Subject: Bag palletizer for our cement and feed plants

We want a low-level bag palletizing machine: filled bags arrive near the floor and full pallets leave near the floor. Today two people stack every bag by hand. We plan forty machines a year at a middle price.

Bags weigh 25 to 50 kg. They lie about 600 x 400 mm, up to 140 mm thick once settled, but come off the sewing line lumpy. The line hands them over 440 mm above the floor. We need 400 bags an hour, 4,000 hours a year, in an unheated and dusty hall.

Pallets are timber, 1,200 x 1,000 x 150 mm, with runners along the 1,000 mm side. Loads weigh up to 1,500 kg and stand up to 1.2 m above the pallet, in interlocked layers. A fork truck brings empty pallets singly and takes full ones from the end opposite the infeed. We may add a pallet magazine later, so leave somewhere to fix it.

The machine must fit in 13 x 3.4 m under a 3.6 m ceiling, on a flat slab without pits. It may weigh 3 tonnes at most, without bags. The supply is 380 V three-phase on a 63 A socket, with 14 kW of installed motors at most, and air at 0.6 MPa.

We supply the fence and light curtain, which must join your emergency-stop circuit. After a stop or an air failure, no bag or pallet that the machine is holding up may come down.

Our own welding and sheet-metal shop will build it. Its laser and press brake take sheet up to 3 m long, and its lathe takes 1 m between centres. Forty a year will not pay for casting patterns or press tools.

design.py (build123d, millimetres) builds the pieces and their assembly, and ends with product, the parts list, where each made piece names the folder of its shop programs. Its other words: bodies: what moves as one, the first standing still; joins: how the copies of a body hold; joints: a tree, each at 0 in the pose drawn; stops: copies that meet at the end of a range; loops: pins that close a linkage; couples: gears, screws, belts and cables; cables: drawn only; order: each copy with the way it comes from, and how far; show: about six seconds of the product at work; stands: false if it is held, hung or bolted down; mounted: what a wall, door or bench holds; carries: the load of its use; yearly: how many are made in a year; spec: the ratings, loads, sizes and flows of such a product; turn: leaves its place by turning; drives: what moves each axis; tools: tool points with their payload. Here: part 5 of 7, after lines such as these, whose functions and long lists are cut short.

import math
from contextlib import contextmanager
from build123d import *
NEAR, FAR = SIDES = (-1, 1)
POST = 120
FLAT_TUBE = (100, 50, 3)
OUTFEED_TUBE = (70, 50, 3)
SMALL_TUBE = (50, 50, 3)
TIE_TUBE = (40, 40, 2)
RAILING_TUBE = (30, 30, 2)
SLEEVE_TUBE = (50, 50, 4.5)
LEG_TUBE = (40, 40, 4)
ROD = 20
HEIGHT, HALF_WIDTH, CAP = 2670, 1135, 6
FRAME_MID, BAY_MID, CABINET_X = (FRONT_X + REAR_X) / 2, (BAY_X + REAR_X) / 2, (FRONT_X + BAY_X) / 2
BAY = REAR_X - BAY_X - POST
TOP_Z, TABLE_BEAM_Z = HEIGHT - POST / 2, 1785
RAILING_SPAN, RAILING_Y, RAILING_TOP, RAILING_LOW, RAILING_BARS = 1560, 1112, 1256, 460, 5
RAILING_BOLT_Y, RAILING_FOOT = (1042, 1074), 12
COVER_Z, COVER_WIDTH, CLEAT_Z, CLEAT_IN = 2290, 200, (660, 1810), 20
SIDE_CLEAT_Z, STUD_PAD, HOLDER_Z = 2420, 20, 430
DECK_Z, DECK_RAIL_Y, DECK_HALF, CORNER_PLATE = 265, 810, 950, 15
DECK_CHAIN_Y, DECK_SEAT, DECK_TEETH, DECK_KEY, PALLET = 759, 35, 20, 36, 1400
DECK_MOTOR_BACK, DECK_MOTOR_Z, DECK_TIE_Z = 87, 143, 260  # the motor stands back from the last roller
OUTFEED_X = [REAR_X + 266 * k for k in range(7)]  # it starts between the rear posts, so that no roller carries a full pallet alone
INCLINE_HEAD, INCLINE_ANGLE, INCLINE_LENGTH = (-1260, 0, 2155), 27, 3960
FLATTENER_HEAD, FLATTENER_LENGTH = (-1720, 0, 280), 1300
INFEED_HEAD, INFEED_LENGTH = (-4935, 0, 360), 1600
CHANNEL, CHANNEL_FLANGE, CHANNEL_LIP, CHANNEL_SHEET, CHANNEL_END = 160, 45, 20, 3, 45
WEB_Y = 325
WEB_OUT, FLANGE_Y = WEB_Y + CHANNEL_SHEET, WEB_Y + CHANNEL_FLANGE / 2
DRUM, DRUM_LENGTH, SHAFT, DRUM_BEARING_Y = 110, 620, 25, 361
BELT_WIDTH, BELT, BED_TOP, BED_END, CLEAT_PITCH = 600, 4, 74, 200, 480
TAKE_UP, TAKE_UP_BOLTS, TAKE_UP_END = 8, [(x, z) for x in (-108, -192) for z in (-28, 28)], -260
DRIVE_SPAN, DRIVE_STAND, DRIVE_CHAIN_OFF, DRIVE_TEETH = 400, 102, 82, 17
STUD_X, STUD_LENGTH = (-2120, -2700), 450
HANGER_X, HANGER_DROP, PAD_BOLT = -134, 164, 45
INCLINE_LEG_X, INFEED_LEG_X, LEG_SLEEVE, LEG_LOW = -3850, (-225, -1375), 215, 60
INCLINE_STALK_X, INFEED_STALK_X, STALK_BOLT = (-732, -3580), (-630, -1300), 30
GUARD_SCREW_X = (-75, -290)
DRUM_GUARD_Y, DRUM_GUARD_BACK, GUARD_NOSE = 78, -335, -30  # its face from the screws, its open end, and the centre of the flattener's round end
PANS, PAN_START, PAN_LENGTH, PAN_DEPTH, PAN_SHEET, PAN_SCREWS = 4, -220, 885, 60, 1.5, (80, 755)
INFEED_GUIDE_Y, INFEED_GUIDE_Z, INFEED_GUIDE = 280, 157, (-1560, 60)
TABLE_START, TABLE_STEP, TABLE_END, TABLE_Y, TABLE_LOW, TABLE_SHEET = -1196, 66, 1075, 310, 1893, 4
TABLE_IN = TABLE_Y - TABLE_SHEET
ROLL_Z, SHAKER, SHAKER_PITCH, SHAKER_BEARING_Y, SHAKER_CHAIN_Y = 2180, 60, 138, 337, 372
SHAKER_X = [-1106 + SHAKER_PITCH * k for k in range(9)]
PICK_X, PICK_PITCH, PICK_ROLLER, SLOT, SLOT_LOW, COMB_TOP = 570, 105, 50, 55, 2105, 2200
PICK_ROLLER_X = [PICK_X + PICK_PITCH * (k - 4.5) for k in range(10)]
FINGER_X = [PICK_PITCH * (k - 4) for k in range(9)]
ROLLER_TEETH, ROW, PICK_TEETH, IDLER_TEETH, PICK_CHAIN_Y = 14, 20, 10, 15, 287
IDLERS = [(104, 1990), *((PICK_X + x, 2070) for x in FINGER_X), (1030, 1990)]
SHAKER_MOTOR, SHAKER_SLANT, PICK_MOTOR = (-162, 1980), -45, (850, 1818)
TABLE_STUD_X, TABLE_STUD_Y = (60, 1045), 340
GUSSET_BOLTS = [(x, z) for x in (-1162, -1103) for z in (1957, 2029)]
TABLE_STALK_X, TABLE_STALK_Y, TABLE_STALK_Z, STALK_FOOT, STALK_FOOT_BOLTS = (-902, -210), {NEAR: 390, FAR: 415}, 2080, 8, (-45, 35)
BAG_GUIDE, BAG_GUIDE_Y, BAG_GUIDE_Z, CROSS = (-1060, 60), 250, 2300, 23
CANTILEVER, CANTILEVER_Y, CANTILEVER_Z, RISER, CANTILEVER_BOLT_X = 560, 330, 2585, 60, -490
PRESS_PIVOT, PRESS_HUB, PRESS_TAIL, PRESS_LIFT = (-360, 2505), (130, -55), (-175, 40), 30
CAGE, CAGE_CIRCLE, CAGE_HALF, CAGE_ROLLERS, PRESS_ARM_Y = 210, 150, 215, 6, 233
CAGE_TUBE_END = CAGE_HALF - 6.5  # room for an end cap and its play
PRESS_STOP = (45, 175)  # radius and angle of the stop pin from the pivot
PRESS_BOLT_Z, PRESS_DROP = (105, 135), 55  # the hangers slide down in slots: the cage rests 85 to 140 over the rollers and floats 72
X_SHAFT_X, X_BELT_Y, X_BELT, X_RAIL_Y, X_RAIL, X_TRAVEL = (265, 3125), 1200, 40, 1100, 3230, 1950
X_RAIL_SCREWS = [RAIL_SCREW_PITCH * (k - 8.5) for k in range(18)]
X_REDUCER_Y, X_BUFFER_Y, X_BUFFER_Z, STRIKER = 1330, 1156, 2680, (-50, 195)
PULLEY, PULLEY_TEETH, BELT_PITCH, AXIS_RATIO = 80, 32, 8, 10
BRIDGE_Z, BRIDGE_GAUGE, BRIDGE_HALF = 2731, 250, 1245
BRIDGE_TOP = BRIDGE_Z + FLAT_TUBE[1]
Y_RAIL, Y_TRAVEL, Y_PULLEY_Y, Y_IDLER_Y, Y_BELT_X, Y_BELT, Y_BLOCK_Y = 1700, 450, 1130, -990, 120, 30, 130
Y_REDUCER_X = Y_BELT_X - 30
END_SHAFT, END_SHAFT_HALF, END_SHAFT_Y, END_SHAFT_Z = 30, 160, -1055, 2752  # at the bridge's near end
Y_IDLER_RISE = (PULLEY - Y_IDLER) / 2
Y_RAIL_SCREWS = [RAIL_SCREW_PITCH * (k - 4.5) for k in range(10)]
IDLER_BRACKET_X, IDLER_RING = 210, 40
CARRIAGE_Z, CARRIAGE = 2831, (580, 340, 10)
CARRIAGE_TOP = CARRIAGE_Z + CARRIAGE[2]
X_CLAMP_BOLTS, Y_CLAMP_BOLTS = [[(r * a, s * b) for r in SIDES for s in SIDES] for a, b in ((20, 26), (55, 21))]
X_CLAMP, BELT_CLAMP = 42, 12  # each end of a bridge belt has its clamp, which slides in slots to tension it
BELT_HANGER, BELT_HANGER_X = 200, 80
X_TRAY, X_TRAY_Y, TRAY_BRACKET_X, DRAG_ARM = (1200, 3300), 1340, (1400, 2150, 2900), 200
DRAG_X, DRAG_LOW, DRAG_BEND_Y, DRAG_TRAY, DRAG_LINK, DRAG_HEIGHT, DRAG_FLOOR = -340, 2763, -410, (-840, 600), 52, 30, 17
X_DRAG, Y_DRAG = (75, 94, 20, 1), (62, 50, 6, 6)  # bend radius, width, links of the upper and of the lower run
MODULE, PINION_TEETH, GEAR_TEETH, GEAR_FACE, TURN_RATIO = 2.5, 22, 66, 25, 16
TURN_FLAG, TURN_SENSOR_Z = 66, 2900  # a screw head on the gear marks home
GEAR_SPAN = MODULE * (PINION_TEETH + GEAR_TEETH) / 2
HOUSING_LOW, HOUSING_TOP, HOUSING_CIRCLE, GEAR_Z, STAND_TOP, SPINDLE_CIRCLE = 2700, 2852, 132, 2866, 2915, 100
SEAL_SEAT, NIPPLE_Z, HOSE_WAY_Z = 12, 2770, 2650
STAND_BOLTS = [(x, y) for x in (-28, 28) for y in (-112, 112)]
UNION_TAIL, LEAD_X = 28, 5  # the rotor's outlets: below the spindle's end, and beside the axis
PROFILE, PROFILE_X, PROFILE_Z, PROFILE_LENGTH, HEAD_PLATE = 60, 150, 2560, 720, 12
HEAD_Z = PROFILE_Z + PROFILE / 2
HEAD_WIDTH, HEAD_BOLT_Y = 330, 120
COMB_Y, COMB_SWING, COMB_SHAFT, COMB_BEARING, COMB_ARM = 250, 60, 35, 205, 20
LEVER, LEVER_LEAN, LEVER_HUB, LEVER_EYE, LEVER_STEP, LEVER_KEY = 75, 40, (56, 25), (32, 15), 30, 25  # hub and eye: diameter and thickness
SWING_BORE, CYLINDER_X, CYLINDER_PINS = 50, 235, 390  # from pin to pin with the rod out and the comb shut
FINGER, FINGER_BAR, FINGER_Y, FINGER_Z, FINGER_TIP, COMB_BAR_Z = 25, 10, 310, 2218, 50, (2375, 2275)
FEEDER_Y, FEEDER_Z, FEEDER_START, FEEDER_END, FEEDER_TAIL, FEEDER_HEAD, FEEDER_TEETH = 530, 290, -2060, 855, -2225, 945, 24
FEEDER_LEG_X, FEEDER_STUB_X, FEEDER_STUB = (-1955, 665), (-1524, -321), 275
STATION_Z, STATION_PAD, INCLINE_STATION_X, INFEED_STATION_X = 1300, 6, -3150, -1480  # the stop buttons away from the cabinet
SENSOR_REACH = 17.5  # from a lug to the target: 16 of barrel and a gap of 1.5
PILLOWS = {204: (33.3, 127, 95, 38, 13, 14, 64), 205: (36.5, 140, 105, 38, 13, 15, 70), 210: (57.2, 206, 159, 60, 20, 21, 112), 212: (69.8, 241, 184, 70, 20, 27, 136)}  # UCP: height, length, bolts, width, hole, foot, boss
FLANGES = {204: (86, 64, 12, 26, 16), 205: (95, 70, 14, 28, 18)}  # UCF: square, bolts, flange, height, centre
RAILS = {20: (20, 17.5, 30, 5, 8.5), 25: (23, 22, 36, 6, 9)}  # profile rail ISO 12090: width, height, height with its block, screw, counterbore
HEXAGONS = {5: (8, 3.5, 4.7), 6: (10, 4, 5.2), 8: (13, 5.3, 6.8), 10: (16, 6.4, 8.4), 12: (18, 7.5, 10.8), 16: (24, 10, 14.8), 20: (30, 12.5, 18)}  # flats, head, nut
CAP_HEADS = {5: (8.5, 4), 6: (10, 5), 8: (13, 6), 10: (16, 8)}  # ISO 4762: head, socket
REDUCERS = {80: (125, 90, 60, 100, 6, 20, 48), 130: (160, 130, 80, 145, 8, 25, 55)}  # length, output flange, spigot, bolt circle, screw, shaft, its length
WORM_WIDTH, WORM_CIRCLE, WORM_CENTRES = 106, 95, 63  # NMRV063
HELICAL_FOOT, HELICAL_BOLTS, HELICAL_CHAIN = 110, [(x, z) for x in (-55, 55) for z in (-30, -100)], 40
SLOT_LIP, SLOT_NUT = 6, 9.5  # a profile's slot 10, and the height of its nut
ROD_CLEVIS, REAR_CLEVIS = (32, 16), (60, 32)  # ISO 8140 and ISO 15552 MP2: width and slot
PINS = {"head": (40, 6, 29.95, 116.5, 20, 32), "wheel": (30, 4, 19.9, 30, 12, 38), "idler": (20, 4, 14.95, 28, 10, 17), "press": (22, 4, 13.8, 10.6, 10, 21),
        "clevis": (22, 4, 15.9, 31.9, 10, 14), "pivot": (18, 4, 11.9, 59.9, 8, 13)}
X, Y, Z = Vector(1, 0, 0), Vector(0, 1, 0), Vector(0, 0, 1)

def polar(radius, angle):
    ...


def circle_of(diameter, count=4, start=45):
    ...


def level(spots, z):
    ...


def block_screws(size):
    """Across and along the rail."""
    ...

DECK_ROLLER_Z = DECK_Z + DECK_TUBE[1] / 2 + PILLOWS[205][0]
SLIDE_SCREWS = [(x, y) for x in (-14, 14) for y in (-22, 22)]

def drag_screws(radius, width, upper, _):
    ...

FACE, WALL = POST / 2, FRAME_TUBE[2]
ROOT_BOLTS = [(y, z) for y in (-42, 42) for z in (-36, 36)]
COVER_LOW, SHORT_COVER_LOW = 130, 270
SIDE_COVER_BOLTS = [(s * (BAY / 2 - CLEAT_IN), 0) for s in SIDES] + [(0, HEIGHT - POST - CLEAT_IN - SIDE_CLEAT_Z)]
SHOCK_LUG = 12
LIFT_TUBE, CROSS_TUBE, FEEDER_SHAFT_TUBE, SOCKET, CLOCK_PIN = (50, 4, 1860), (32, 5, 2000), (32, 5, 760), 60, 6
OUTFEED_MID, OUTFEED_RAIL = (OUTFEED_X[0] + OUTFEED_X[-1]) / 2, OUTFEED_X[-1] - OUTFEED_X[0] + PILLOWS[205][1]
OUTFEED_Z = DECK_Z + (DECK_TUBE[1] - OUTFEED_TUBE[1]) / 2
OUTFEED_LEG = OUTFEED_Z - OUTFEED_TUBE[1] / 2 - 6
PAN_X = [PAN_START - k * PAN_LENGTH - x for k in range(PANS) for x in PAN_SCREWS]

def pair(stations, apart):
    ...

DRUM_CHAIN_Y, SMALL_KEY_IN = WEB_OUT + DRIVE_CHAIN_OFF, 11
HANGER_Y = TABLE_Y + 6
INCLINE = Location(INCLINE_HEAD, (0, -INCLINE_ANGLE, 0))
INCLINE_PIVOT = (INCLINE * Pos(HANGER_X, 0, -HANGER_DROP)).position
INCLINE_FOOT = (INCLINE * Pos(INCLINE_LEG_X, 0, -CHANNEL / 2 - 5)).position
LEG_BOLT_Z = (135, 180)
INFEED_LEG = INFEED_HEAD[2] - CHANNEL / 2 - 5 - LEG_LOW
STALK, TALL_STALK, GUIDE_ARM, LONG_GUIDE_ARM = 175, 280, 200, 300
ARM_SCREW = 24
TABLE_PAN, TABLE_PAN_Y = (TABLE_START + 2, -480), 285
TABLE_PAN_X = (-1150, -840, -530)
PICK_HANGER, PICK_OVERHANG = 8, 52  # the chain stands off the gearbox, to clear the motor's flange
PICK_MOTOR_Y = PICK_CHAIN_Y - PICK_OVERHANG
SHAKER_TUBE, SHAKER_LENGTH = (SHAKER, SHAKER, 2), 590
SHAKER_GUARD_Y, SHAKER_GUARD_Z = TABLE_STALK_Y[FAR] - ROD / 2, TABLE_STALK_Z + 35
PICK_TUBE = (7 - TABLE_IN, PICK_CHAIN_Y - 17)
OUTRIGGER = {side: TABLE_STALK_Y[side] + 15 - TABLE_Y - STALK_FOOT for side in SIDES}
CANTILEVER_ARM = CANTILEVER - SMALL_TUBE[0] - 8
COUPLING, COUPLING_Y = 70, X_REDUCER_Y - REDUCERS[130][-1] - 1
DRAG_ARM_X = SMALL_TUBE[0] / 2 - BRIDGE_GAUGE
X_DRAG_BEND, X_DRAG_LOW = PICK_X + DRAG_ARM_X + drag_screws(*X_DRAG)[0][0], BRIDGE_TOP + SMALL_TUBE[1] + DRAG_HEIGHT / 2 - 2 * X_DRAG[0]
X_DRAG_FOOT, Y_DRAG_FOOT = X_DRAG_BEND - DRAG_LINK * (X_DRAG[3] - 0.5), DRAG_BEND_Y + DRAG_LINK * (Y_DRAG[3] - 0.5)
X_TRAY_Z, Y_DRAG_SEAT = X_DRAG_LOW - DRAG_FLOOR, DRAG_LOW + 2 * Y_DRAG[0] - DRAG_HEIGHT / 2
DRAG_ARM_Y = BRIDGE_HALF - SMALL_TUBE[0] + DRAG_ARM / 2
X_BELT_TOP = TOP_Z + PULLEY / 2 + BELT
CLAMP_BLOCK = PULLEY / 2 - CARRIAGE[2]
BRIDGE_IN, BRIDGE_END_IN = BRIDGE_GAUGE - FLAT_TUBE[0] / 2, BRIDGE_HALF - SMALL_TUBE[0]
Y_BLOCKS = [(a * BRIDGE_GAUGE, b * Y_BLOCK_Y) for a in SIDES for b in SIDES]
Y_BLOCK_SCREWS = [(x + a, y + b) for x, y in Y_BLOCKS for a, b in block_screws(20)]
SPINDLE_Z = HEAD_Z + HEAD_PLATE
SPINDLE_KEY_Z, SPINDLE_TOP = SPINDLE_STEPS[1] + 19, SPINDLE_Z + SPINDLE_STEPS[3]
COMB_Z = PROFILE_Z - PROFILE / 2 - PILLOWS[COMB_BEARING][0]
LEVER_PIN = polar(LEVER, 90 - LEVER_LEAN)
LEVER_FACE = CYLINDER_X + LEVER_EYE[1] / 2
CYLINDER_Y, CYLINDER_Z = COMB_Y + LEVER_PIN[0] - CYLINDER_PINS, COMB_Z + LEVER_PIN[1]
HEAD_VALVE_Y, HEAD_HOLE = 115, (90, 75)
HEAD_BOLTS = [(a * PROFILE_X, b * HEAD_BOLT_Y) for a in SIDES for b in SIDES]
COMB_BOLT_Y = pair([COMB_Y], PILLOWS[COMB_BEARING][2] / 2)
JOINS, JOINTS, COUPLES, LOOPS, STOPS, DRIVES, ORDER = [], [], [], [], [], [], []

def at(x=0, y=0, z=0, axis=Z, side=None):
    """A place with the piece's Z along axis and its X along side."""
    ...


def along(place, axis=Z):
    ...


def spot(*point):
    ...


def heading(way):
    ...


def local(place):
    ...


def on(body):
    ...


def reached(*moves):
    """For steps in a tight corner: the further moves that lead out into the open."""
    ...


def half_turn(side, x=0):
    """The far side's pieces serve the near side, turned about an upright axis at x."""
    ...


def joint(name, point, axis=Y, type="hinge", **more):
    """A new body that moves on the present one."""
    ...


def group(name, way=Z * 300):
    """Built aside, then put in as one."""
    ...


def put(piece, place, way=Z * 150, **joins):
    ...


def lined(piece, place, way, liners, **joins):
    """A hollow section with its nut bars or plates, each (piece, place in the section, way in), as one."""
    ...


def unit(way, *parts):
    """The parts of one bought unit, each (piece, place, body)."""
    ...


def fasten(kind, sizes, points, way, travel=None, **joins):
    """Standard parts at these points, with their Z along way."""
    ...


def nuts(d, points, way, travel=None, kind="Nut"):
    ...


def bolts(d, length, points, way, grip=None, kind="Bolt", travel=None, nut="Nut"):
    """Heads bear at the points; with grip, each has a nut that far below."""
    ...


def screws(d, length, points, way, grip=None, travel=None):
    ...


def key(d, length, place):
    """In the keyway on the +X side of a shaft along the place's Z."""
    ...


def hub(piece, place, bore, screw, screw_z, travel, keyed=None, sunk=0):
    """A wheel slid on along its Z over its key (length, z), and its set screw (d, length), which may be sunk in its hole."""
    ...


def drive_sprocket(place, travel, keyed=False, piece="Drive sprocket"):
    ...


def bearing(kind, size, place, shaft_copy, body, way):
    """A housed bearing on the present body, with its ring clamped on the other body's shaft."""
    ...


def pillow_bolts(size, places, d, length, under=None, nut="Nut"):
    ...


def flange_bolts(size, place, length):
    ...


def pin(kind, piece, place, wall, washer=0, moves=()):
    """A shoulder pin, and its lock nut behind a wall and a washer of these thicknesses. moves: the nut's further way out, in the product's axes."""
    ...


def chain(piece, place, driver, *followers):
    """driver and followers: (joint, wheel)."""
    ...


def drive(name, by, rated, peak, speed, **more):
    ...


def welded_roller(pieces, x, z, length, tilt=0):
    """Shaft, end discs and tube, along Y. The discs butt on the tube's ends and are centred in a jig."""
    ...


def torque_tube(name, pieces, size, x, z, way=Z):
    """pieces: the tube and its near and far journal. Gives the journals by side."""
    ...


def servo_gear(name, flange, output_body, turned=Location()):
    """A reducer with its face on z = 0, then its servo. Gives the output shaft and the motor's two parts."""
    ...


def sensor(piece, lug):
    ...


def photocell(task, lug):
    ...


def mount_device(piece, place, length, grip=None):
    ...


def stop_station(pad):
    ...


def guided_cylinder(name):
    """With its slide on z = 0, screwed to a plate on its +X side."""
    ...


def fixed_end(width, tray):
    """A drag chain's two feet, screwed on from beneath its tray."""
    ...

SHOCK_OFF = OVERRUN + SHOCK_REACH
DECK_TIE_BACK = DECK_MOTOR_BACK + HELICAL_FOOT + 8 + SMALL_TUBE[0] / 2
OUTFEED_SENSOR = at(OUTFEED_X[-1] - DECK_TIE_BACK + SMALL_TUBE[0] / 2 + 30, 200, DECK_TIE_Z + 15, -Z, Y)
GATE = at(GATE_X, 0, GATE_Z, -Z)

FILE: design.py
def roller_track(name, stations, chains, tie, lug):
    """Pallet rollers on two rails, chained one to the next;"""
    motor = at(stations[-1] - DECK_MOTOR_BACK, DECK_CHAIN_Y - ROW - HELICAL_CHAIN, DECK_MOTOR_Z, Y, Z)
    put("Sensor lug", lug, along(lug, Y) * 50, weld=tie)
    put("Deck motor plate", motor * at(0, -HELICAL_FOOT, 0, -Y), X * 50, weld=tie)
    photocell(name, lug)
    driver = helical_drive(f"{name} rollers", "Pallet", motor, 8, X * 60, "Feeder drive sprocket")
    rollers, seats = [], []
    for n, x in enumerate(stations):
        body = joint(f"{name} roller {n + 1}", (x, 0, DECK_ROLLER_Z))
        with group(body + " unit", Z * 150):
            with on(body):
                tube = put("Deck roller tube", at(x, 0, DECK_ROLLER_Z, Y))
                journals = {side: put(piece, at(x, 0, DECK_ROLLER_Z, Y * side), Y * side * 30, weld=tube) for side, piece in zip(SIDES, ("Deck journal", "Deck drive journal"))}
                rollers.append((body, hub("Deck sprocket", at(x, DECK_CHAIN_Y, DECK_ROLLER_Z, Y), DECK_SEAT, (6, 10), 15, 110, (DECK_KEY, 0))))
            for side in SIDES:
                seats.append(at(x, side * DECK_RAIL_Y, DECK_ROLLER_Z, -Y))
                bearing(PILLOWS, 205, seats[-1], journals[side], body, Y * side * 60)
    pillow_bolts(205, seats, 10, 35)
    chain("Deck drive chain", at(motor.position.X, DECK_CHAIN_Y - ROW, DECK_MOTOR_Z, -Y), driver, rollers[-1])
    for n in reversed(range(len(chains))):
        chain(chains[n], at(stations[n], DECK_CHAIN_Y - ROW * (1 - n % 2), DECK_ROLLER_Z, -Y), rollers[n + 1], rollers[n])

def build_outfeed():
    first, last = OUTFEED_X[0] + 130, OUTFEED_X[-1] - DECK_TIE_BACK
    with group("outfeed", X * 300):
        for side in SIDES:
            rail = lined("Outfeed rail", at(OUTFEED_MID, side * DECK_RAIL_Y, OUTFEED_Z, X), Y * 50, [("Outfeed nut bar", at(0, OUTFEED_TUBE[1] / 2 - OUTFEED_TUBE[2] - 5), Z * OUTFEED_RAIL)])
            for x in (first, (first + last) / 2, last):
                post = put("Outfeed leg", at(x, side * DECK_RAIL_Y, 6 + OUTFEED_LEG / 2), Z * -50, weld=rail)
                put("Leg foot", at(x, side * DECK_RAIL_Y, 0, Z, X * side), Z * -50, weld=post)
            if side == NEAR:
                ties = [put("Deck tie", at(x, 0, DECK_TIE_Z, -Y), Y * 50) for x in (first, last)]
            JOINS.extend([tie, rail, "weld"] for tie in ties)
        roller_track("outfeed", OUTFEED_X, ["Outfeed chain"] * (len(OUTFEED_X) - 1), ties[1], OUTFEED_SENSOR)


def helical_drive(name, kind, place, wall, way, piece="Drive sprocket"):
    """A foot-mounted gear motor, bolted from behind its plate, and its sprocket."""
    body = joint(name, place.position)
    output = at(*place.position, Y)
    with group(name + " drive", way):
        parts = unit(Z, (f"{kind} gearmotor", place, None), (f"{kind} output", output, body))
        with on(body):
            wheel = drive_sprocket(output * at(0, 0, HELICAL_CHAIN, -Z), -50, piece=piece)
    with local(place):
        bolts(10, 20, [(x, -HELICAL_FOOT - wall, z) for x, z in HELICAL_BOLTS], -Y)
    drive(name, parts, 185, 370, 210)
    return body, wheel


def build_covers():
    for side in SIDES:
        with half_turn(side, BAY_MID):
            put("Side cover", at(0, HALF_WIDTH, SIDE_CLEAT_Z, -Y), Z * -300)
            with reached(Z * -300):
                bolts(6, 12, [(x, HALF_WIDTH - 2, SIDE_CLEAT_Z + z) for x, z in SIDE_COVER_BOLTS], -Y)
            for end in SIDES:
                piece, low = ("Short chain cover", SHORT_COVER_LOW) if (side, end) == (NEAR, 1) else ("Chain cover", COVER_LOW)
                put(piece, at(end * BAY / 2, HALF_WIDTH - 1 - end, low, Y * end, X * -end), [X * -end * 300, Y * 200])
                with reached(X * -end * 300):
                    bolts(6, 12, [(end * (BAY / 2 - CLEAT_IN), HALF_WIDTH - 2, z) for z in CLEAT_Z], -Y)
            with group(f"railing {side}", [Z * 400, Y * 300]):
                tube = RAILING_TUBE[0]
                bottom = put("Railing bottom", at(0, RAILING_Y, RAILING_LOW, X))
                uprights = [put("Railing bar", at(RAILING_SPAN * ((k + 1) / (RAILING_BARS + 1) - 0.5), RAILING_Y, (RAILING_TOP + RAILING_LOW - tube / 2) / 2), weld=bottom) for k in range(RAILING_BARS)]
                for end in SIDES:
                    uprights.append(put("Railing post", at(end * RAILING_SPAN / 2, RAILING_Y, (RAILING_TOP - tube + POST + RAILING_FOOT) / 2), X * end * 50, weld=bottom))
                    put("Railing foot", at(end * RAILING_SPAN / 2, RAILING_Y, POST), Z * -50, weld=uprights[-1])
                put("Railing top", at(0, RAILING_Y, RAILING_TOP - tube / 2, X), weld=uprights)
            screws(8, 25, [(end * RAILING_SPAN / 2, y, POST + RAILING_FOOT) for end in SIDES for y in RAILING_BOLT_Y], Z, travel=RAILING_TOP)


def motor_seat(x, z, web):
    return at(x, web + DRIVE_STAND, z, Y)


def worm_drive(name, kind, seat, slant=0, wall=5, overhang=DRIVE_STAND - DRIVE_CHAIN_OFF):
    """A worm gear motor on its bracket, which is slanted like the chain; bolts and sprocket go in at the bracket's open end."""
    with local(seat):
        body = joint(name, (0, 0, 0), Z * heading(Z)[1])
        parts = unit(Z * 80, (f"{kind} gearmotor", at(axis=-Z), None), (f"{kind} output", at(axis=-Z), body))
        with reached(Vector(polar(150, slant))):
            bolts(8, 20, level(circle_of(WORM_CIRCLE, 4, 45 + slant), -wall), -Z)
            with on(body):
                wheel = drive_sprocket(at(0, 0, -overhang, -Z), 40)
    drive(name, parts, *{"Incline": (125, 250, 560), "Flattener": (63, 126, 560), "Shaker": (44, 88, 840), "Pick": (44, 88, 840)}[kind])
    return body, wheel


def flange_screws(d, length, stations, side, up, pad):
    """Through a pad on the outside of a channel's flange at z = 0; the nuts come in over its lip."""
    bolts(d, length, [(x, 0, up * pad) for x in stations], Z * up)
    with reached(Y * side * 35):
        nuts(d, [(x, 0, -up * CHANNEL_SHEET) for x in stations], Z * -up, CHANNEL_LIP)


def conveyor(name, length, sides, beds, ties, motor, presses=False):
    """A belt conveyor about its head drum. sides: the names of its lengths of channel, from the head. One that presses has its bed behind the lower run."""
    title = name.capitalize()
    channels = {side: [] for side in SIDES}
    of = lambda side, x: channels[side][int(-x / length * len(sides))]
    bed = -DRUM / 2 if presses else BED_TOP - 2
    stations = [(-250 - (length - 500) * k / (ties - 1), bed + (2 + TIE_TUBE[1] / 2 if presses else -TIE_TUBE[1] / 2)) for k in range(ties)]
    if presses:
        stations += [(x, BED_TOP - TIE_TUBE[1] / 2) for x, _ in (stations[0], stations[-1])]  # these carry the idle run
    for side, word in zip(SIDES, ("Near", "Far")):
        for piece in sides:
            channels[side].append(put(f"{word} {piece}", at(0, side * WEB_Y, 0), Y * side * 100, weld=channels[side][-1:]))
        if side == NEAR:
            cross = [put("Conveyor tie", at(x, 0, z, -Y), Y * 50, weld=of(NEAR, x)) for x, z in stations]
        put("Jack lug", at(-length - TAKE_UP_END + 5, side * (WEB_OUT + 8), 0, X, Z * -side), Y * side * 60, weld=channels[side][-1])
    JOINS.extend([tie, of(FAR, x), "weld"] for tie, (x, _) in zip(cross, stations))
    for k in range(beds):
        x = -BED_END - (length - 2 * BED_END) * (k + 0.5) / beds
        put(f"{title} bed", at(x, 0, bed), Z * math.copysign(150, bed), weld=[of(side, x) for side in SIDES])
    put("Guard nut bar", at(sum(GUARD_SCREW_X) / 2, FLANGE_Y, CHANNEL / 2 - CHANNEL_SHEET - 3, X), X * 300, weld=channels[FAR][0])
    put("Motor bracket", motor_seat(-DRIVE_SPAN, 0, WEB_OUT), Y * 60, weld=channels[FAR][0])
    driver = worm_drive(f"{name} belt", motor, motor_seat(-DRIVE_SPAN, 0, WEB_OUT))
    drums = []
    for end, x, out in (("head", 0, X), ("tail", -length, -X)):
        body = joint(f"{name} {end} drum", (x, 0, 0))
        seats = [at(x, side * DRUM_BEARING_Y, 0, Y * out.X, Z) for side in SIDES]
        with group(body + " unit", out * 300):
            with on(body):
                bar, tube = welded_roller((f"{end.capitalize()} drum shaft", "Drum disc", "Drum tube"), x, 0, DRUM_LENGTH)
            for side, seat in zip(SIDES, seats):
                bearing(PILLOWS, 205, seat, bar, body, Y * side * 100)
                put("Take up", at(x, side * WEB_OUT, 0, Y * side, out), out * -50)
            pillow_bolts(205, seats, 10, 35, TAKE_UP)
        for side in SIDES:
            bolts(10, 25, [(x + out.X * off, side * (WEB_OUT + TAKE_UP), z) for off, z in TAKE_UP_BOLTS], Y * side, TAKE_UP + CHANNEL_SHEET, nut="Nyloc nut")
        drums.append((body, tube))
    with on(drums[0][0]):
        wheel = drive_sprocket(at(0, DRUM_CHAIN_Y, 0, -Y), -50, keyed=True)
    chain("Drum chain", at(-DRIVE_SPAN, DRUM_CHAIN_Y, 0, -Y), driver, (drums[0][0], wheel))
    chain(f"{title} belt", at(axis=-Y), *drums)
    for side in SIDES:
        bolts(8, 40, [(-length - TAKE_UP_END + 40, side * (WEB_OUT + 8), 0)], X)
    if presses:
        with group("flattener guard", [Z * 3, X * 450]):
            put("Flattener guard face", at(0, FLANGE_Y + DRUM_GUARD_Y + 1, 0, -Y), Y * 50, weld=put("Flattener guard", at(0, FLANGE_Y, CHANNEL / 2)))
    else:
        put("Drum guard", at(0, FLANGE_Y, CHANNEL / 2))
    bolts(6, 12, [(x, FLANGE_Y, CHANNEL / 2 + 2) for x in GUARD_SCREW_X], Z)


def stalk(name, x, side):
    """An upright tube on a conveyor's top flange."""
    with local(at(x, side * FLANGE_Y, CHANNEL / 2)):
        with group(name, Z * 100):
            tube = put("Stalk", at(0, 0, 5 + STALK / 2), weld=put("Stalk base", at()))
        flange_screws(6, 20, pair([0], STALK_BOLT), side, 1, 5)
    return tube


def leg(name, piece, place, pad):
    """A telescopic leg. pad: the underside of the channel above it."""
    x, y, _ = place.position
    side = round(math.copysign(1, y))
    with group(name, Y * side * 150):
        with group(name + " sleeve"):
            sleeve = put("Leg sleeve", at(x, y + side / 2, 6 + LEG_SLEEVE / 2, Z, X * side), weld=put("Leg foot", at(x, y, 0, Z, X * side)))
            put("Sleeve pad", at(x, y + side * (SLEEVE_TUBE[1] + 1) / 2, 0, Y * side, X * -side), Y * side * 30, weld=sleeve)
        with group(name + " tube"):
            put("Leg pad", pad * Pos(0, 0, -5), weld=put(piece, place))
        bolts(10, 20, [(x, y + side * (LEG_TUBE[0] / 2 + 20), z) for z in LEG_BOLT_Z], Y * side)
    with local(pad):
        flange_screws(8, 20, pair([0], PAD_BOLT), side, -1, 5)


def side_guide(piece, side, y, z, stalks, arm, length):
    """A guide on two arms, whose cross clamps slide down over the stalks: (copy, x, y)."""
    out, clamps = Y * side, []
    with group(f"{piece} {side}", Z * 200):
        put(piece, at(0, side * y, z, Z * side))
        for upright, x, stalk_y in stalks:
            with group(f"{piece} arm {side} {x}", out * 50):
                tube = put(arm, at(x + CROSS, side * (y + 8 + length / 2), z, out), out * 50, weld=put("Guide pad", at(x + CROSS, side * (y + 2), z, out)))
            bolts(6, 12, [(x + CROSS, side * y, z + s * ARM_SCREW) for s in SIDES], -out, kind="Button screw")
            put("Cross clamp", at(x, side * stalk_y, z), out * length, clamp=[tube, upright])


def build_incline():
    with group("incline", X * -500):
        with local(INCLINE):
            conveyor("incline", INCLINE_LENGTH, ["upper incline side", "lower incline side"], 2, 6, "Incline")
            for side in SIDES:
                put("Incline hanger", at(HANGER_X, side * HANGER_Y, -CHANNEL / 2, Z, X * side), Z * -50)
                with local(at(HANGER_X, side * FLANGE_Y, -CHANNEL / 2)):
                    flange_screws(8, 20, pair([0], PAD_BOLT), side, -1, 6)
                stalk(f"incline stalk {side}", INCLINE_STALK_X[0], side)
            put("Station pad", pad := at(INCLINE_STATION_X, WEB_OUT, 0, Y), Y * 60, weld="Far lower incline side-1")
            stop_station(pad)
            for k in range(PANS):
                put("Incline pan", at(PAN_START - k * PAN_LENGTH, 0, -CHANNEL / 2 - PAN_SHEET), Z * -150)
            for side in SIDES:
                with local(at(0, side * FLANGE_Y, -CHANNEL / 2)):
                    flange_screws(6, 12, PAN_X, side, -1, PAN_SHEET)
        for side in SIDES:
            leg(f"incline leg {side}", "Incline leg", at(INCLINE_FOOT.X, side * FLANGE_Y, INCLINE_FOOT.Z), INCLINE * Pos(INCLINE_LEG_X, side * FLANGE_Y, -CHANNEL / 2))
    for side in SIDES:
        bolts(12, 40, [(INCLINE_PIVOT.X, side * (HANGER_Y + 6), INCLINE_PIVOT.Z)], Y * side, 12)
    with local(INCLINE):
        studs = lambda z: [(x, side * FLANGE_Y, z) for x in STUD_X for side in SIDES]
        lift, top = FLATTENER_HEAD[2], STUD_LENGTH - 58
        with group("flattener", Z * 250):  # each flange that a stud passes is clamped between two nuts
            with local(Pos(FLATTENER_HEAD)):
                conveyor("flattener", FLATTENER_LENGTH, ["flattener side"], 1, 3, "Flattener", presses=True)
            for up in SIDES:
                for point in studs(lift + up * (CHANNEL / 2 - CHANNEL_SHEET)):
                    with reached(X * math.copysign(75, sum(STUD_X) / 2 - point[0]), Z * -up * CHANNEL_LIP, Y * math.copysign(45, point[1]), Z * 100):
                        nuts(16, [point], Z * -up, 2)
            fasten("Stud", (16, STUD_LENGTH), studs(top), Z)
            nuts(16, studs(lift + CHANNEL / 2), Z, 50, "Nyloc nut")
            nuts(16, studs(lift - CHANNEL / 2), -Z, 270)
            nuts(16, studs(CHANNEL / 2 + HEXAGONS[16][2]), -Z, 160)
        nuts(16, studs(CHANNEL / 2 - CHANNEL_SHEET), -Z, 137)


def build_infeed():
    x0, _, z0 = INFEED_HEAD
    with group("infeed", X * -500):
        with local(Pos(INFEED_HEAD)):
            conveyor("infeed", INFEED_LENGTH, ["infeed side"], 1, 3, "Flattener")
            for side in SIDES:
                stalks = [(stalk(f"infeed stalk {side} {x}", x, side), x, FLANGE_Y) for x in INFEED_STALK_X]
                side_guide("Infeed guide", side, INFEED_GUIDE_Y, INFEED_GUIDE_Z, stalks, "Guide arm", GUIDE_ARM)
            with local(at(INFEED_STATION_X, -FLANGE_Y, CHANNEL / 2)):
                post = put("Tall stalk", at(0, 0, TALL_STALK / 2), weld="Near infeed side-1")
                put("Station pad", pad := at(0, -ROD / 2, TALL_STALK - 55, -Y), Y * -60, weld=post)
                stop_station(pad)
        for x in INFEED_LEG_X:
            for side in SIDES:
                leg(f"infeed leg {side} {x}", "Infeed leg", at(x0 + x, side * FLANGE_Y, LEG_LOW + INFEED_LEG / 2), at(x0 + x, side * FLANGE_Y, z0 - CHANNEL / 2))


LUG_Z = TABLE_LOW + 10
BAG_SENSOR = at(TABLE_STALK_X[1] - ROD / 2 - 30, -TABLE_STALK_Y[NEAR] + 3, 2240, -Y, Z)
PICK_SENSOR = at(PICK_ROLLER_X[-1] - 58, 0, 2020, -Z, Y)
PICK_SEAT = at(PICK_MOTOR[0], PICK_MOTOR_Y, PICK_MOTOR[1], -Y)


def build_table():
    with local(GATE), on(guided_cylinder("bag stop")):
        put("Bag stop", at(axis=-Z), Z * -50)
        bolts(6, 12, level(SLIDE_SCREWS, -4), -Z, kind="Button screw")
    studs = lambda z: [(x, side * TABLE_STUD_Y, z) for x in TABLE_STUD_X for side in SIDES]
    fasten("Stud", (16, 100), studs(TABLE_BEAM_Z + FACE + 101), Z, 30)
    nuts(16, studs(LUG_Z - HEXAGONS[16][2]), Z, 70)
    with group("table", [Z * 70, X * -150, Z * 160, X * -2500]):
        walls = [put("Near table side", at(0, -TABLE_Y, 0))]
        ties = [put("Table tie", at(x, 0, z, -Y), Y * 60, weld=walls) for x, z in ((-1040, 1990), (-420, 1990), (20, 2060), (TABLE_STUD_X[0], LUG_Z + 19), (PICK_SENSOR.position.X - 50, 2015))]
        walls.append(put("Far table side", at(0, TABLE_Y, 0), Y * 100, weld=ties))
        put("Table motor plate", PICK_SEAT, Z * -50, weld=walls[1])
        put("Motor bracket", motor_seat(*SHAKER_MOTOR, TABLE_Y) * Rot(0, 0, SHAKER_SLANT), Y * 60, weld=walls[1])
        put("Sensor lug", PICK_SENSOR, X * 50, weld=ties[-1])
        for side, wall in zip(SIDES, walls):
            for x in TABLE_STUD_X:
                put("Table lug", at(x, side * TABLE_STUD_Y, LUG_Z, Z, X * side), Y * side * 80, weld=wall)
        photocell("pick", PICK_SENSOR)
        for side in SIDES:
            put("Gusset", at(INCLINE_PIVOT.X, side * (TABLE_Y + 3) + 3, INCLINE_PIVOT.Z, -Y), Y * side * 80)
            bolts(10, 25, [(x, side * HANGER_Y, z) for x, z in GUSSET_BOLTS], Y * side, 6 + TABLE_SHEET)
        pick_rollers()
        shaker_rollers()
        put("Table pan", at(0, 0, TABLE_LOW - 1), Z * -100)
        bolts(6, 12, [(x, side * TABLE_PAN_Y, TABLE_LOW - 1) for x in TABLE_PAN_X for side in SIDES], -Z, 1 + TABLE_SHEET, "Button screw")
        for side, word in zip(SIDES, ("Near", "Far")):
            out, stalks = Y * side, []
            for x in TABLE_STALK_X:
                with group(f"table stalk {side} {x}", out * 100):
                    foot = put("Stalk foot", at(x, side * TABLE_Y, TABLE_STALK_Z, out, X * side))
                    arm = put(f"{word} outrigger", at(x, side * (TABLE_Y + STALK_FOOT + OUTRIGGER[side] / 2), TABLE_STALK_Z, out), out * 50, weld=foot)
                    stalks.append((put("Tall stalk", at(x, side * TABLE_STALK_Y[side], TABLE_STALK_Z + 15 + TALL_STALK / 2), weld=arm), x, TABLE_STALK_Y[side]))
                    if side == FAR:
                        put("Guide pad", at(x, SHAKER_GUARD_Y - 2, SHAKER_GUARD_Z, -Y, Z), weld=arm)
                    if (side, x) == (NEAR, TABLE_STALK_X[1]):
                        put("Sensor lug", BAG_SENSOR, X * -50, weld=stalks[-1][0])
                        photocell("bag", BAG_SENSOR)
                bolts(6, 20, [(x + side * off, side * (TABLE_Y + STALK_FOOT), TABLE_STALK_Z) for off in STALK_FOOT_BOLTS], out, STALK_FOOT + TABLE_SHEET)
            if side == FAR:
                put("Shaker guard", at(0, SHAKER_GUARD_Y, SHAKER_GUARD_Z), Z * 300)
                bolts(6, 12, [(x, SHAKER_GUARD_Y, SHAKER_GUARD_Z) for x in pair(TABLE_STALK_X, ARM_SCREW)], Y)
            side_guide("Bag guide", side, BAG_GUIDE_Y, BAG_GUIDE_Z, stalks, "Long guide arm", LONG_GUIDE_ARM)
    nuts(16, studs(LUG_Z + 12), Z, 50, "Nyloc nut")


def free_roller(name, pieces, x, z, tube, head, wall):
    """A roller that turns on an axle, screwed between two walls. tube: from and to in y; wall: y of their outsides."""
    body = joint(name, (x, 0, z))
    with group(name + " unit", head[2]):
        with on(body):
            shell = put(pieces[0], at(x, sum(tube) / 2, z, Y))
            put("Roller cap", at(x, tube[0], z, -Y), Y * -40, press=shell)
            pinned = head[0] == "Roller head"
            end = put(head[0], at(x, head[1], z, Y), Y * 40, press=[] if pinned else shell)
            for s in SIDES if pinned else ():
                fasten("Set screw", (6, 10), [(x, tube[1] - 10, z + s * (PICK_ROLLER / 2 - 0.2))], Z * s)
        put(pieces[1], at(x, 0, z, Y), Y * 2 * wall)
    for side in SIDES:
        bolts(6, 12, [(x, side * wall, z)], Y * side, kind="Button screw")
    return body, end


def pick_rollers():
    driver = worm_drive("pick rollers", "Pick", PICK_SEAT, -90, PICK_HANGER, PICK_OVERHANG)
    idlers = []
    for n, (x, z) in enumerate(IDLERS):
        with on(joint(f"pick idler {n + 1}", (x, PICK_CHAIN_Y, z))) as body:
            idlers.append((body, put("Idler sprocket", at(x, PICK_CHAIN_Y, z, Y), Y * -50)))
        pin("idler", "Idler pin", at(x, TABLE_IN - PINS["idler"][3], z, Y), TABLE_SHEET)
    rollers = [free_roller(f"pick roller {n + 1}", ("Pick tube", "Pick axle"), x, ROLL_Z, PICK_TUBE, ("Roller head", PICK_CHAIN_Y, Z * 80), TABLE_Y) for n, x in enumerate(PICK_ROLLER_X)]
    chain("Pick chain", at(PICK_MOTOR[0], PICK_CHAIN_Y, PICK_MOTOR[1], -Y), driver, *rollers, idlers[0], idlers[-1], *idlers[1:-1])
    for couple in COUPLES[-len(FINGER_X):]:
        couple["crossed"] = True  # these idlers run on the chain's back


def shaker_rollers():
    driver = worm_drive("shaker rollers", "Shaker", motor_seat(*SHAKER_MOTOR, TABLE_Y), SHAKER_SLANT)
    rollers = []
    for n, x in enumerate(SHAKER_X):
        body = joint(f"shaker roller {n + 1}", (x, 0, ROLL_Z))
        seats = [at(x, side * SHAKER_BEARING_Y, ROLL_Z, -Y) for side in SIDES]
        with group(body + " unit", Z * 100):
            with on(body):
                bar, _ = welded_roller(("Shaker shaft", "Shaker end", "Shaker tube"), x, ROLL_Z, SHAKER_LENGTH, 20 + 45 * (n % 2))
            for side, seat in zip(SIDES, seats):
                bearing(PILLOWS, 204, seat, bar, body, Y * side * 90)
            with on(body):
                rollers.append((body, hub("Shaker sprocket", at(x, SHAKER_CHAIN_Y, ROLL_Z, -Y), ROD, (6, 10), 11, -60, (25, 0))))
        pillow_bolts(204, seats, 10, 35, TABLE_SHEET, "Nyloc nut")
    for n in reversed(range(len(rollers) - 1)):
        chain("Shaker chain", at(SHAKER_X[n], SHAKER_CHAIN_Y + ROW * (1 - n % 2), ROLL_Z, -Y), rollers[n + 1], rollers[n])
    chain("Shaker drive chain", at(SHAKER_MOTOR[0], SHAKER_CHAIN_Y + ROW, SHAKER_MOTOR[1], -Y), driver, rollers[-1])


def build_press():
    px, pz = PRESS_PIVOT
    hx, hz = px + PRESS_HUB[0], pz + PRESS_HUB[1]
    tube, outside = SMALL_TUBE[0], PRESS_ARM_Y + 10
    with group("press unit", [X * -30, Z * 500]):
        bar = put("Cantilever bar", at(tube / 2 - CANTILEVER, 0, CANTILEVER_Z, -Y))
        risers = []
        for side in SIDES:
            arm = put("Cantilever arm", at(-8 - CANTILEVER_ARM / 2, side * CANTILEVER_Y, CANTILEVER_Z, X), weld=bar)
            put("Cantilever root", at(-8, side * CANTILEVER_Y, TOP_Z, X), X * 50, weld=arm)
            risers.append(put("Cantilever riser", at(px, side * CANTILEVER_Y, CANTILEVER_Z + (tube + RISER) / 2), weld=arm))
        top = put("Cantilever bar", at(px, 0, CANTILEVER_Z + tube + RISER, -Y), weld=risers)
        for side in SIDES:
            put("Press lug", at(px, side * (outside + 12.3) + 4, pz, -Y), Z * -50, weld=top)
        for side in SIDES:
            bolts(10, 70, [(CANTILEVER_BOLT_X, side * (CANTILEVER_Y + tube / 2), CANTILEVER_Z)], Y * side, tube)
            put("Press hanger", at(px, side * (outside + 4.3) + 4, pz, -Y), Z * -150)
            bolts(10, 30, [(px, side * (outside + 0.3), pz + z) for z in PRESS_BOLT_Z], Y * -side, 16, nut="Nyloc nut")
        with on(joint("press arms", (px, 0, pz), -Y, range=[0, PRESS_LIFT], holds_by="load")), group("press cage", Z * -200):
            with on(joint("press cage", (hx, 0, hz))) as cage:
                bar = put("Cage shaft", at(hx, 0, hz, Y))
                for side in SIDES:
                    put("Cage disc", at(hx, side * CAGE_HALF, hz, Y * side), Y * side * 100, weld=bar)
                for n, (x, z) in enumerate(circle_of(CAGE_CIRCLE, CAGE_ROLLERS, 0)):
                    free_roller(f"press roller {n + 1}", ("Cage tube", "Cage axle"), hx + x, hz + z, (-CAGE_TUBE_END, CAGE_TUBE_END), ("Roller cap", CAGE_TUBE_END, Vector(x, 0, z)), CAGE_HALF + 6)
            arms = []
            for side in SIDES:
                arms.append(put("Press arm", at(px, side * (PRESS_ARM_Y + 5) + 5, pz, -Y), Y * side * 60))
                bearing(FLANGES, 204, at(hx, side * outside, hz, Y * side), bar, cage, Y * side * 60)
                flange_bolts(204, at(hx, side * outside, hz, Y * side), 25)
            put("Press tie", at(px + PRESS_TAIL[0], 0, pz + PRESS_TAIL[1], Y))
            for side in SIDES:
                bolts(10, 25, [(px + PRESS_TAIL[0], side * outside, pz + PRESS_TAIL[1])], Y * side)
        for side in SIDES:
            for x, z in ((0, 0), polar(*PRESS_STOP)):
                stop = pin("press", "Press pin", at(px + x, side * (outside + 0.3 - PINS["press"][3]), pz + z, Y * side), 8)
        STOPS.extend({"joint": "press arms", "at": angle, "between": [arms[1], stop]} for angle in (0, PRESS_LIFT))
    bolts(8, 20, [(-8, side * CANTILEVER_Y + y, TOP_Z + z) for side in SIDES for y, z in ROOT_BOLTS], -X)


Y_STOPS = [at(BRIDGE_IN - 25, side * (Y_TRAVEL + CARRIAGE[1] / 2 + SHOCK_OFF), CARRIAGE_Z + 5, Y * -side, X * side) for side in SIDES]
Y_TRAY_PLACE = at(DRAG_X, Y_DRAG_FOOT, DRAG_LOW - DRAG_FLOOR, Z, Y)
Y_SENSOR = at(BRIDGE_IN - 30, Y_TRAVEL + 120, BRIDGE_TOP - 7, -Z, -Y)
TURN_SENSOR = at(0, TURN_FLAG + CAP_HEADS[8][0] / 2 + SENSOR_REACH, TURN_SENSOR_Z, Y, -X)

def build_gantry():
    for side in SIDES:
        put("Bridge rail", at(FRAME_MID, side * X_RAIL_Y, HEIGHT, X))
    screws(6, 25, [(FRAME_MID + x, side * X_RAIL_Y, HEIGHT + RAILS[25][1] - RAILS[25][4]) for x in X_RAIL_SCREWS for side in SIDES], Z, travel=40)
    pulleys = {}
    for name, x in zip(("front", "rear"), X_SHAFT_X):
        body = joint(f"{name} cross shaft", (x, 0, TOP_Z))
        with on(body):
            journals = torque_tube(body, ("Cross tube", "Cross journal", "Cross drive journal" if pulleys else "Cross journal"), CROSS_TUBE, x, TOP_Z, Y * -2600)
        for side in SIDES:
            bearing(FLANGES, 205, at(x, side * HALF_WIDTH, TOP_Z, Y * side), journals[side], body, Y * side * 145)
            flange_bolts(205, at(x, side * HALF_WIDTH, TOP_Z, Y * side), 35)
            with on(body):
                pulleys[name, side] = body, hub("Bridge pulley", at(x, side * X_BELT_Y, TOP_Z, -Y), SHAFT, (6, 10), 0, -side * 97.5, (36, 0), sunk=18)
    with on(body):
        hub("Coupling", at(X_SHAFT_X[1], COUPLING_Y, TOP_Z, Y), SHAFT, (6, 10), -20, 120, (36, -22), sunk=12)
    with local(at(X_SHAFT_X[1], X_REDUCER_Y, TOP_Z, -Y)):
        _, motor, couple = servo_gear("Bridge", 130, body)
        bolts(8, 20, level(circle_of(REDUCERS[130][3]), 8), Z)
    COUPLES.append({**couple, "ratio": -AXIS_RATIO})
    belts = [chain("Bridge belt", at(X_SHAFT_X[0], side * X_BELT_Y, TOP_Z, -Y), pulleys["rear", side], pulleys["front", side]) for side in SIDES]
    drive("bridge", motor, 1100, 3300, 1200, brake=True)  # 4.8 N m x 10 x 0.95 on a radius of 40.7

    with local(at(PICK_X)), on(joint("bridge", (0, 0, BRIDGE_Z), X, "slide", range=[0, X_TRAVEL])):
        blocks = [(a * BRIDGE_GAUGE, b * X_RAIL_Y) for a in (FAR, NEAR) for b in SIDES]
        for x, y in blocks:
            put("Bridge block", at(x, y, HEIGHT, X), X * -(PICK_X + x))
            put("Bridge riser", at(x, y, HEIGHT + RAILS[25][2], X))
        with group("bridge weldment"):
            ends = [put("Bridge end", at(0, SMALL_TUBE[0] / 2 - BRIDGE_HALF, BRIDGE_Z + 25, X))]
            beams = [lined("Bridge beam", at(s * BRIDGE_GAUGE, 0, BRIDGE_Z + 25, -Y), Z * 150, [("Bridge nut bar", at(0, 25 - FLAT_TUBE[2] - 4), Z * 2100)], weld=ends) for s in SIDES]
            ends.append(put("Bridge end", at(0, BRIDGE_HALF - SMALL_TUBE[0] / 2, BRIDGE_Z + 25, X), weld=beams))
            for side, end, beam in zip(SIDES, ends, beams):
                hanger = put("Belt hanger", at(BELT_HANGER_X, side * X_BELT_Y, X_BELT_TOP, Z, X * side), Y * side * 120, weld=end)
                put("Striker", at(0, side * X_BUFFER_Y, X_BELT_TOP + 5, X), weld=hanger)
                put("Idler bracket", at(side * (IDLER_BRACKET_X + 3) - 3, Y_IDLER_Y, CARRIAGE_Z, X), weld=beam)
                put("End shaft bracket", at(side * (END_SHAFT_HALF + 3) - 3, END_SHAFT_Y, END_SHAFT_Z, X), weld=ends[0])
            put("Carriage motor plate", at(Y_REDUCER_X, Y_PULLEY_Y, CARRIAGE_Z, X), weld=ends[1])
            put("Drag arm", at(DRAG_ARM_X, DRAG_ARM_Y, BRIDGE_TOP + SMALL_TUBE[1] / 2, Y), weld=ends[1])
            put("Drag tray", Y_TRAY_PLACE, weld=beams[0])
            put("Sensor lug", Y_SENSOR, weld=beams[1])
            for place in Y_STOPS:
                put("Carriage stop", place * Pos(0, 0, -SHOCK_LUG), weld=beams[1])
        screws(6, 35, [(x + b, y + a, BRIDGE_Z + FLAT_TUBE[2]) for x, y in blocks for a, b in block_screws(25)], Z, travel=85)
        fixed_end(Y_DRAG[1], Y_TRAY_PLACE)
        with local(at(X_DRAG_BEND - PICK_X, X_TRAY_Y, X_DRAG_LOW + X_DRAG[0], Y, -X)):
            put("Bridge drag chain", at(), Y * 200)
            screws(5, 12, [(x, y - SMALL_TUBE[2], z) for x, y, z in drag_screws(*X_DRAG)], -Y, travel=62)
        for side in SIDES:
            for x in pair([BELT_HANGER_X], X_CLAMP):
                clamp = put("Bridge belt clamp", at(x, side * X_BELT_Y, X_BELT_TOP), [Z * -(BELT + 1), Y * side * 120])
            with reached(Y * -side * 100, Z * 150):
                bolts(6, 20, [(BELT_HANGER_X + s * X_CLAMP + a, side * X_BELT_Y + b, X_BELT_TOP + 5) for s in SIDES for a, b in X_CLAMP_BOLTS], Z, travel=55)
        COUPLES.append({"follows": body, "drive": "bridge", "ratio": 360 / (PULLEY_TEETH * BELT_PITCH), "between": [pulleys["rear", FAR][1], clamp], "belt": belts[1]})
        for s in SIDES:
            put("Carriage rail", at(s * BRIDGE_GAUGE, 0, BRIDGE_TOP, -Y))
        screws(5, 20, [(s * BRIDGE_GAUGE, y, BRIDGE_TOP + RAILS[20][1] - RAILS[20][4]) for y in Y_RAIL_SCREWS for s in SIDES], Z, travel=35)
        for place in Y_STOPS:
            put("Shock absorber", place, along(place) * 100)
        with reached(Y * -100):
            photocell("carriage", Y_SENSOR)
        body = joint("carriage pulley", (Y_BELT_X, Y_PULLEY_Y, CARRIAGE_Z), -X)
        with local(at(Y_REDUCER_X, Y_PULLEY_Y, CARRIAGE_Z, X, -Z)):
            with group("carriage drive", Z * -150):
                _, motor, couple = servo_gear("Carriage", 80, body)
            bolts(6, 20, level(circle_of(REDUCERS[80][3]), 6), Z)
            with on(body):
                pulley = hub("Carriage pulley", at(0, 0, Y_BELT_X - Y_REDUCER_X), ROD, (6, 10), 0, 60, sunk=20)
        COUPLES.append({**couple, "ratio": AXIS_RATIO})
        drive("carriage", motor, 560, 1680, 1000)  # 2.4 N m x 10 x 0.95 on a radius of 40.7
        collar = lambda s, travel: hub("Set collar", at(Y_BELT_X + s * (IDLER_RING / 2 + 0.2), 0, 0, X * s, Y * s), ROD, (6, 10), 7, travel)
        with local(at(0, END_SHAFT_Y, END_SHAFT_Z)):
            with group("bridge end shaft unit", Z * 150):
                put("Bridge end shaft", at(axis=X))
                with on(joint("bridge end pulley", (Y_BELT_X, 0, 0), -X)) as idler:
                    end_pulley = idler, put("Carriage idler", at(Y_BELT_X, axis=X), X * 70)
                collar(1, 30)
            for s in SIDES:
                with reached(Z * 45, Y * -100):
                    bolts(10, 20, [(s * (END_SHAFT_HALF + 6), 0, 0)], X * s)
        with local(at(0, Y_IDLER_Y, CARRIAGE_Z + Y_IDLER_RISE)):
            with group("carriage idler unit", Z * 150):
                put("Idler axle", at(axis=X))
                collar(-1, -130)
                with on(joint("carriage idler", (Y_BELT_X, 0, 0), -X)) as idler:
                    wheel = put("Carriage idler", at(Y_BELT_X, axis=X), X * 120)
                collar(1, 80)
            for s in SIDES:
                bolts(10, 25, [(s * (IDLER_BRACKET_X + 6), 0, 0)], X * s)
        with on(joint("carriage", (0, 0, CARRIAGE_Z), Y, "slide", range=[-Y_TRAVEL, Y_TRAVEL])):
            build_carriage()
        name = chain("Carriage belt", at(Y_BELT_X, 0, CARRIAGE_Z, X), (body, pulley), (idler, wheel), end_pulley)
        with on("carriage"):
            with local(at(Y_BELT_X, 0, CARRIAGE_TOP + CLAMP_BLOCK, Z, Y)):
                clamp = put("Carriage belt clamp", at(axis=-Z))
                screws(6, 50, level(Y_CLAMP_BOLTS, BELT_CLAMP), Z)
            build_head()
        COUPLES.append({"follows": body, "drive": "carriage", "ratio": 360 / (PULLEY_TEETH * BELT_PITCH), "between": [pulley, clamp], "belt": name})


def build_carriage():
    for x, y in Y_BLOCKS:
        put("Carriage block", at(x, y, BRIDGE_TOP, -Y), Y * (math.copysign(Y_RAIL / 2 + 45, y) - y))
        put("Carriage riser", at(x, y, BRIDGE_TOP + RAILS[20][2], -Y))
    with group("carriage weldment"):
        put("Drag bracket", at(DRAG_X, DRAG_BEND_Y + drag_screws(*Y_DRAG)[0][0], Y_DRAG_SEAT), weld=(base := put("Carriage plate", at(0, 0, CARRIAGE_Z))))
        put("Turn sensor lug", TURN_SENSOR, weld=base)
    screws(5, 35, level(Y_BLOCK_SCREWS, CARRIAGE_TOP), Z)
    put("Belt block", at(Y_BELT_X, 0, CARRIAGE_TOP, Z, Y))
    with local(at(DRAG_X, DRAG_BEND_Y, DRAG_LOW + Y_DRAG[0], X)):
        put("Drag chain", at(), [X * -100, Y * 200])
        screws(5, 12, [(x, y - 3, z) for x, y, z in drag_screws(*Y_DRAG)], -Y)


def build_head():
    head = joint("turn", (0, 0, HOUSING_LOW), Z, range=[-90, 180])
    put("Spindle housing", at(0, 0, HOUSING_LOW), Z * 200)
    bolts(8, 20, level(circle_of(HOUSING_CIRCLE, 6, 30), HOUSING_TOP), Z)
    for place in (at(0, 0, HOUSING_TOP - 20), at(0, 0, HOUSING_LOW + 20, -Z)):
        cup, _ = unit(along(place) * 270, ("Taper cup", place, None), ("Taper cone", place, head))
        JOINS.append([cup, "Spindle housing-1", "press"])
        put("Shaft seal", place * at(0, 0, 19 + SEAL_SEAT, -Z), along(place) * 250, press="Spindle housing-1")
    put("Grease nipple", at(0, 55, NIPPLE_Z, Y), Y * 200)
    with on(head):
        put("Spindle", at(0, 0, SPINDLE_Z), Z * -370, press="Taper cone-2")
        key(45, 32, at(0, 0, SPINDLE_Z + SPINDLE_KEY_Z))
        gear = put("Turn gear", at(0, 0, GEAR_Z))
        put("Lock nut", at(0, 0, GEAR_Z + GEAR_FACE), Z * 30)
        with group("turn flag", Z * 30):
            screws(8, 25, [(0, TURN_FLAG, GEAR_Z + GEAR_FACE + HEXAGONS[8][2])], Z)
            nuts(8, [(0, TURN_FLAG, GEAR_Z + GEAR_FACE + HEXAGONS[8][2])], -Z, 26)
    body = joint("turn pinion", (-GEAR_SPAN, 0, GEAR_Z), Z)
    with group("turn drive", Z * 150), local(at(-GEAR_SPAN, 0, STAND_TOP, -Z)):
        put("Turn motor stand", at(axis=-Z))
        mesh = Rot(0, 0, 180 / PINION_TEETH)
        _, motor, couple = servo_gear("Turn", 80, body, mesh)
        bolts(6, 20, level(circle_of(REDUCERS[80][3]), 5), Z)
        with on(body):
            pinion = hub("Turn pinion", mesh * at(0, 0, STAND_TOP - GEAR_Z, -Z), ROD, (6, 10), GEAR_FACE + 7, -60)
    screws(8, 16, [(x - GEAR_SPAN, y, CARRIAGE_TOP + 5) for x, y in STAND_BOLTS], Z)
    sensor("Proximity sensor", TURN_SENSOR)
    unit(Z * (UNION_TAIL + 20), ("Rotary union", at(0, 0, SPINDLE_TOP), None), ("Union rotor", at(0, 0, SPINDLE_TOP), head))  # its leads go down the bore first; 30 N m and threadlocker
    COUPLES.extend([{"follows": body, "drive": head, "ratio": -GEAR_TEETH / PINION_TEETH, "between": [pinion, gear]}, {**couple, "ratio": -TURN_RATIO}])
    drive(head, motor, 105, 315, 180)  # 2.4 N m x 16 x 3 x 0.92
    with on(head):
        with group("gripper", [Z * -6, X * 1400]):
            build_gripper()
        for s in SIDES:
            with reached(X * s * 80, Y * -400):
                screws(8, 25, [(x, y, SPINDLE_Z + 14) for x, y in circle_of(SPINDLE_CIRCLE, 6, 0) if x * s > 0], Z)


def build_gripper():
    top = put("Head plate", at(0, 0, HEAD_Z))
    for side in SIDES:
        with half_turn(side):
            put("Cylinder lug", at(CYLINDER_X, CYLINDER_Y, CYLINDER_Z), Z * -50, weld=top)
    for s in SIDES:
        with group(f"head profile {s}", Z * -80), local(at(s * PROFILE_X, 0, PROFILE_Z)):
            put("Head profile", at(axis=-Y))
            for side in SIDES:
                for y, up in zip((HEAD_BOLT_Y, *sorted(COMB_BOLT_Y)), (1, -1, -1)):
                    put("Slot nut", at(0, side * y, up * (PROFILE / 2 - SLOT_LIP), Z * up), Y * side * PROFILE_LENGTH / 2)
    bolts(10, 30, level(HEAD_BOLTS, SPINDLE_Z), Z)
    mount_device("Valve bank", at(0, HEAD_VALVE_Y, SPINDLE_Z), 12)
    crank = Vector(0, *LEVER_PIN).normalized()
    for side, name in zip(SIDES, ("near", "far")):
        with half_turn(side):
            comb = joint(f"{name} comb", (0, COMB_Y, COMB_Z), X, range=[0, COMB_SWING])
            pivot, eye = (CYLINDER_X, CYLINDER_Y, CYLINDER_Z), (CYLINDER_X, CYLINDER_Y + CYLINDER_PINS, CYLINDER_Z)
            with on(joint(f"{name} cylinder", pivot, X, range=[-1, 3])):
                rod = joint(f"{name} piston", (CYLINDER_X, CYLINDER_Y + 150, CYLINDER_Z), -Y, "slide", range=[0, LEVER])
                parts = unit(Z * -80, ("Swing cylinder", at(*pivot, Y), None), ("Swing rod", at(*pivot, Y), rod))
                pin("pivot", "Pivot pin", at(*pivot, -X) * Pos(0, 0, -REAR_CLEVIS[0] / 2), 0.1, moves=[Z * -80])
            seats = [at(s * PROFILE_X, COMB_Y, COMB_Z, X, -Y) for s in SIDES]
            with group(comb + " unit", Y * 400):
                with on(comb):
                    bar = put("Comb shaft", at(0, COMB_Y, COMB_Z, X, crank))
                    arms = {s * PICK_PITCH: put("Comb arm", at(s * PICK_PITCH - COMB_ARM / 2, COMB_Y, COMB_Z, X), X * s * 160, weld=bar) for s in SIDES}
                    with group(comb + " ladder", Y * 300):
                        fingers = {0: put("Finger", at(0, FINGER_Y, FINGER_Z))}
                        rungs = [put("Comb bar", at(0, FINGER_Y + FINGER_BAR, z, X), Y * 50, weld=fingers[0]) for z in COMB_BAR_Z]
                        fingers |= {x: put("Finger", at(x, FINGER_Y, FINGER_Z), Y * -50, weld=rungs) for x in FINGER_X if x}
                    JOINS.extend([arm, fingers[x], "weld"] for x, arm in arms.items())
                for s, seat in zip(SIDES, seats):
                    bearing(PILLOWS, COMB_BEARING, seat, bar, comb, X * s * 130)
                with on(comb):
                    middle = LEVER_HUB[1] / 2
                    hub("Comb lever", at(LEVER_FACE, COMB_Y, COMB_Z, -X, crank), SHAFT, (10, 16), middle, -40, (LEVER_KEY, middle))
            bolts(10, 30, [(s * PROFILE_X, y, HEAD_Z - PROFILE - PILLOWS[COMB_BEARING][5]) for s in SIDES for y in COMB_BOLT_Y], -Z)
            with on(rod):
                pin("clevis", "Clevis pin", at(*eye, -X) * Pos(0, 0, -ROD_CLEVIS[0] / 2), 0.1, moves=[Z * 80])
            LOOPS.append({"between": [rod, comb], "at": spot(*eye), "axis": heading(X)})
            drive(comb, parts, 60, 67, 200)  # closing with 1060 N at 0.6 MPa on an arm of 57


PALLET_SENSOR = at(FEEDER_LEG_X[1] + FLAT_TUBE[0] / 2 + 30, -200, FEEDER_Z + 30, -Z, Y)
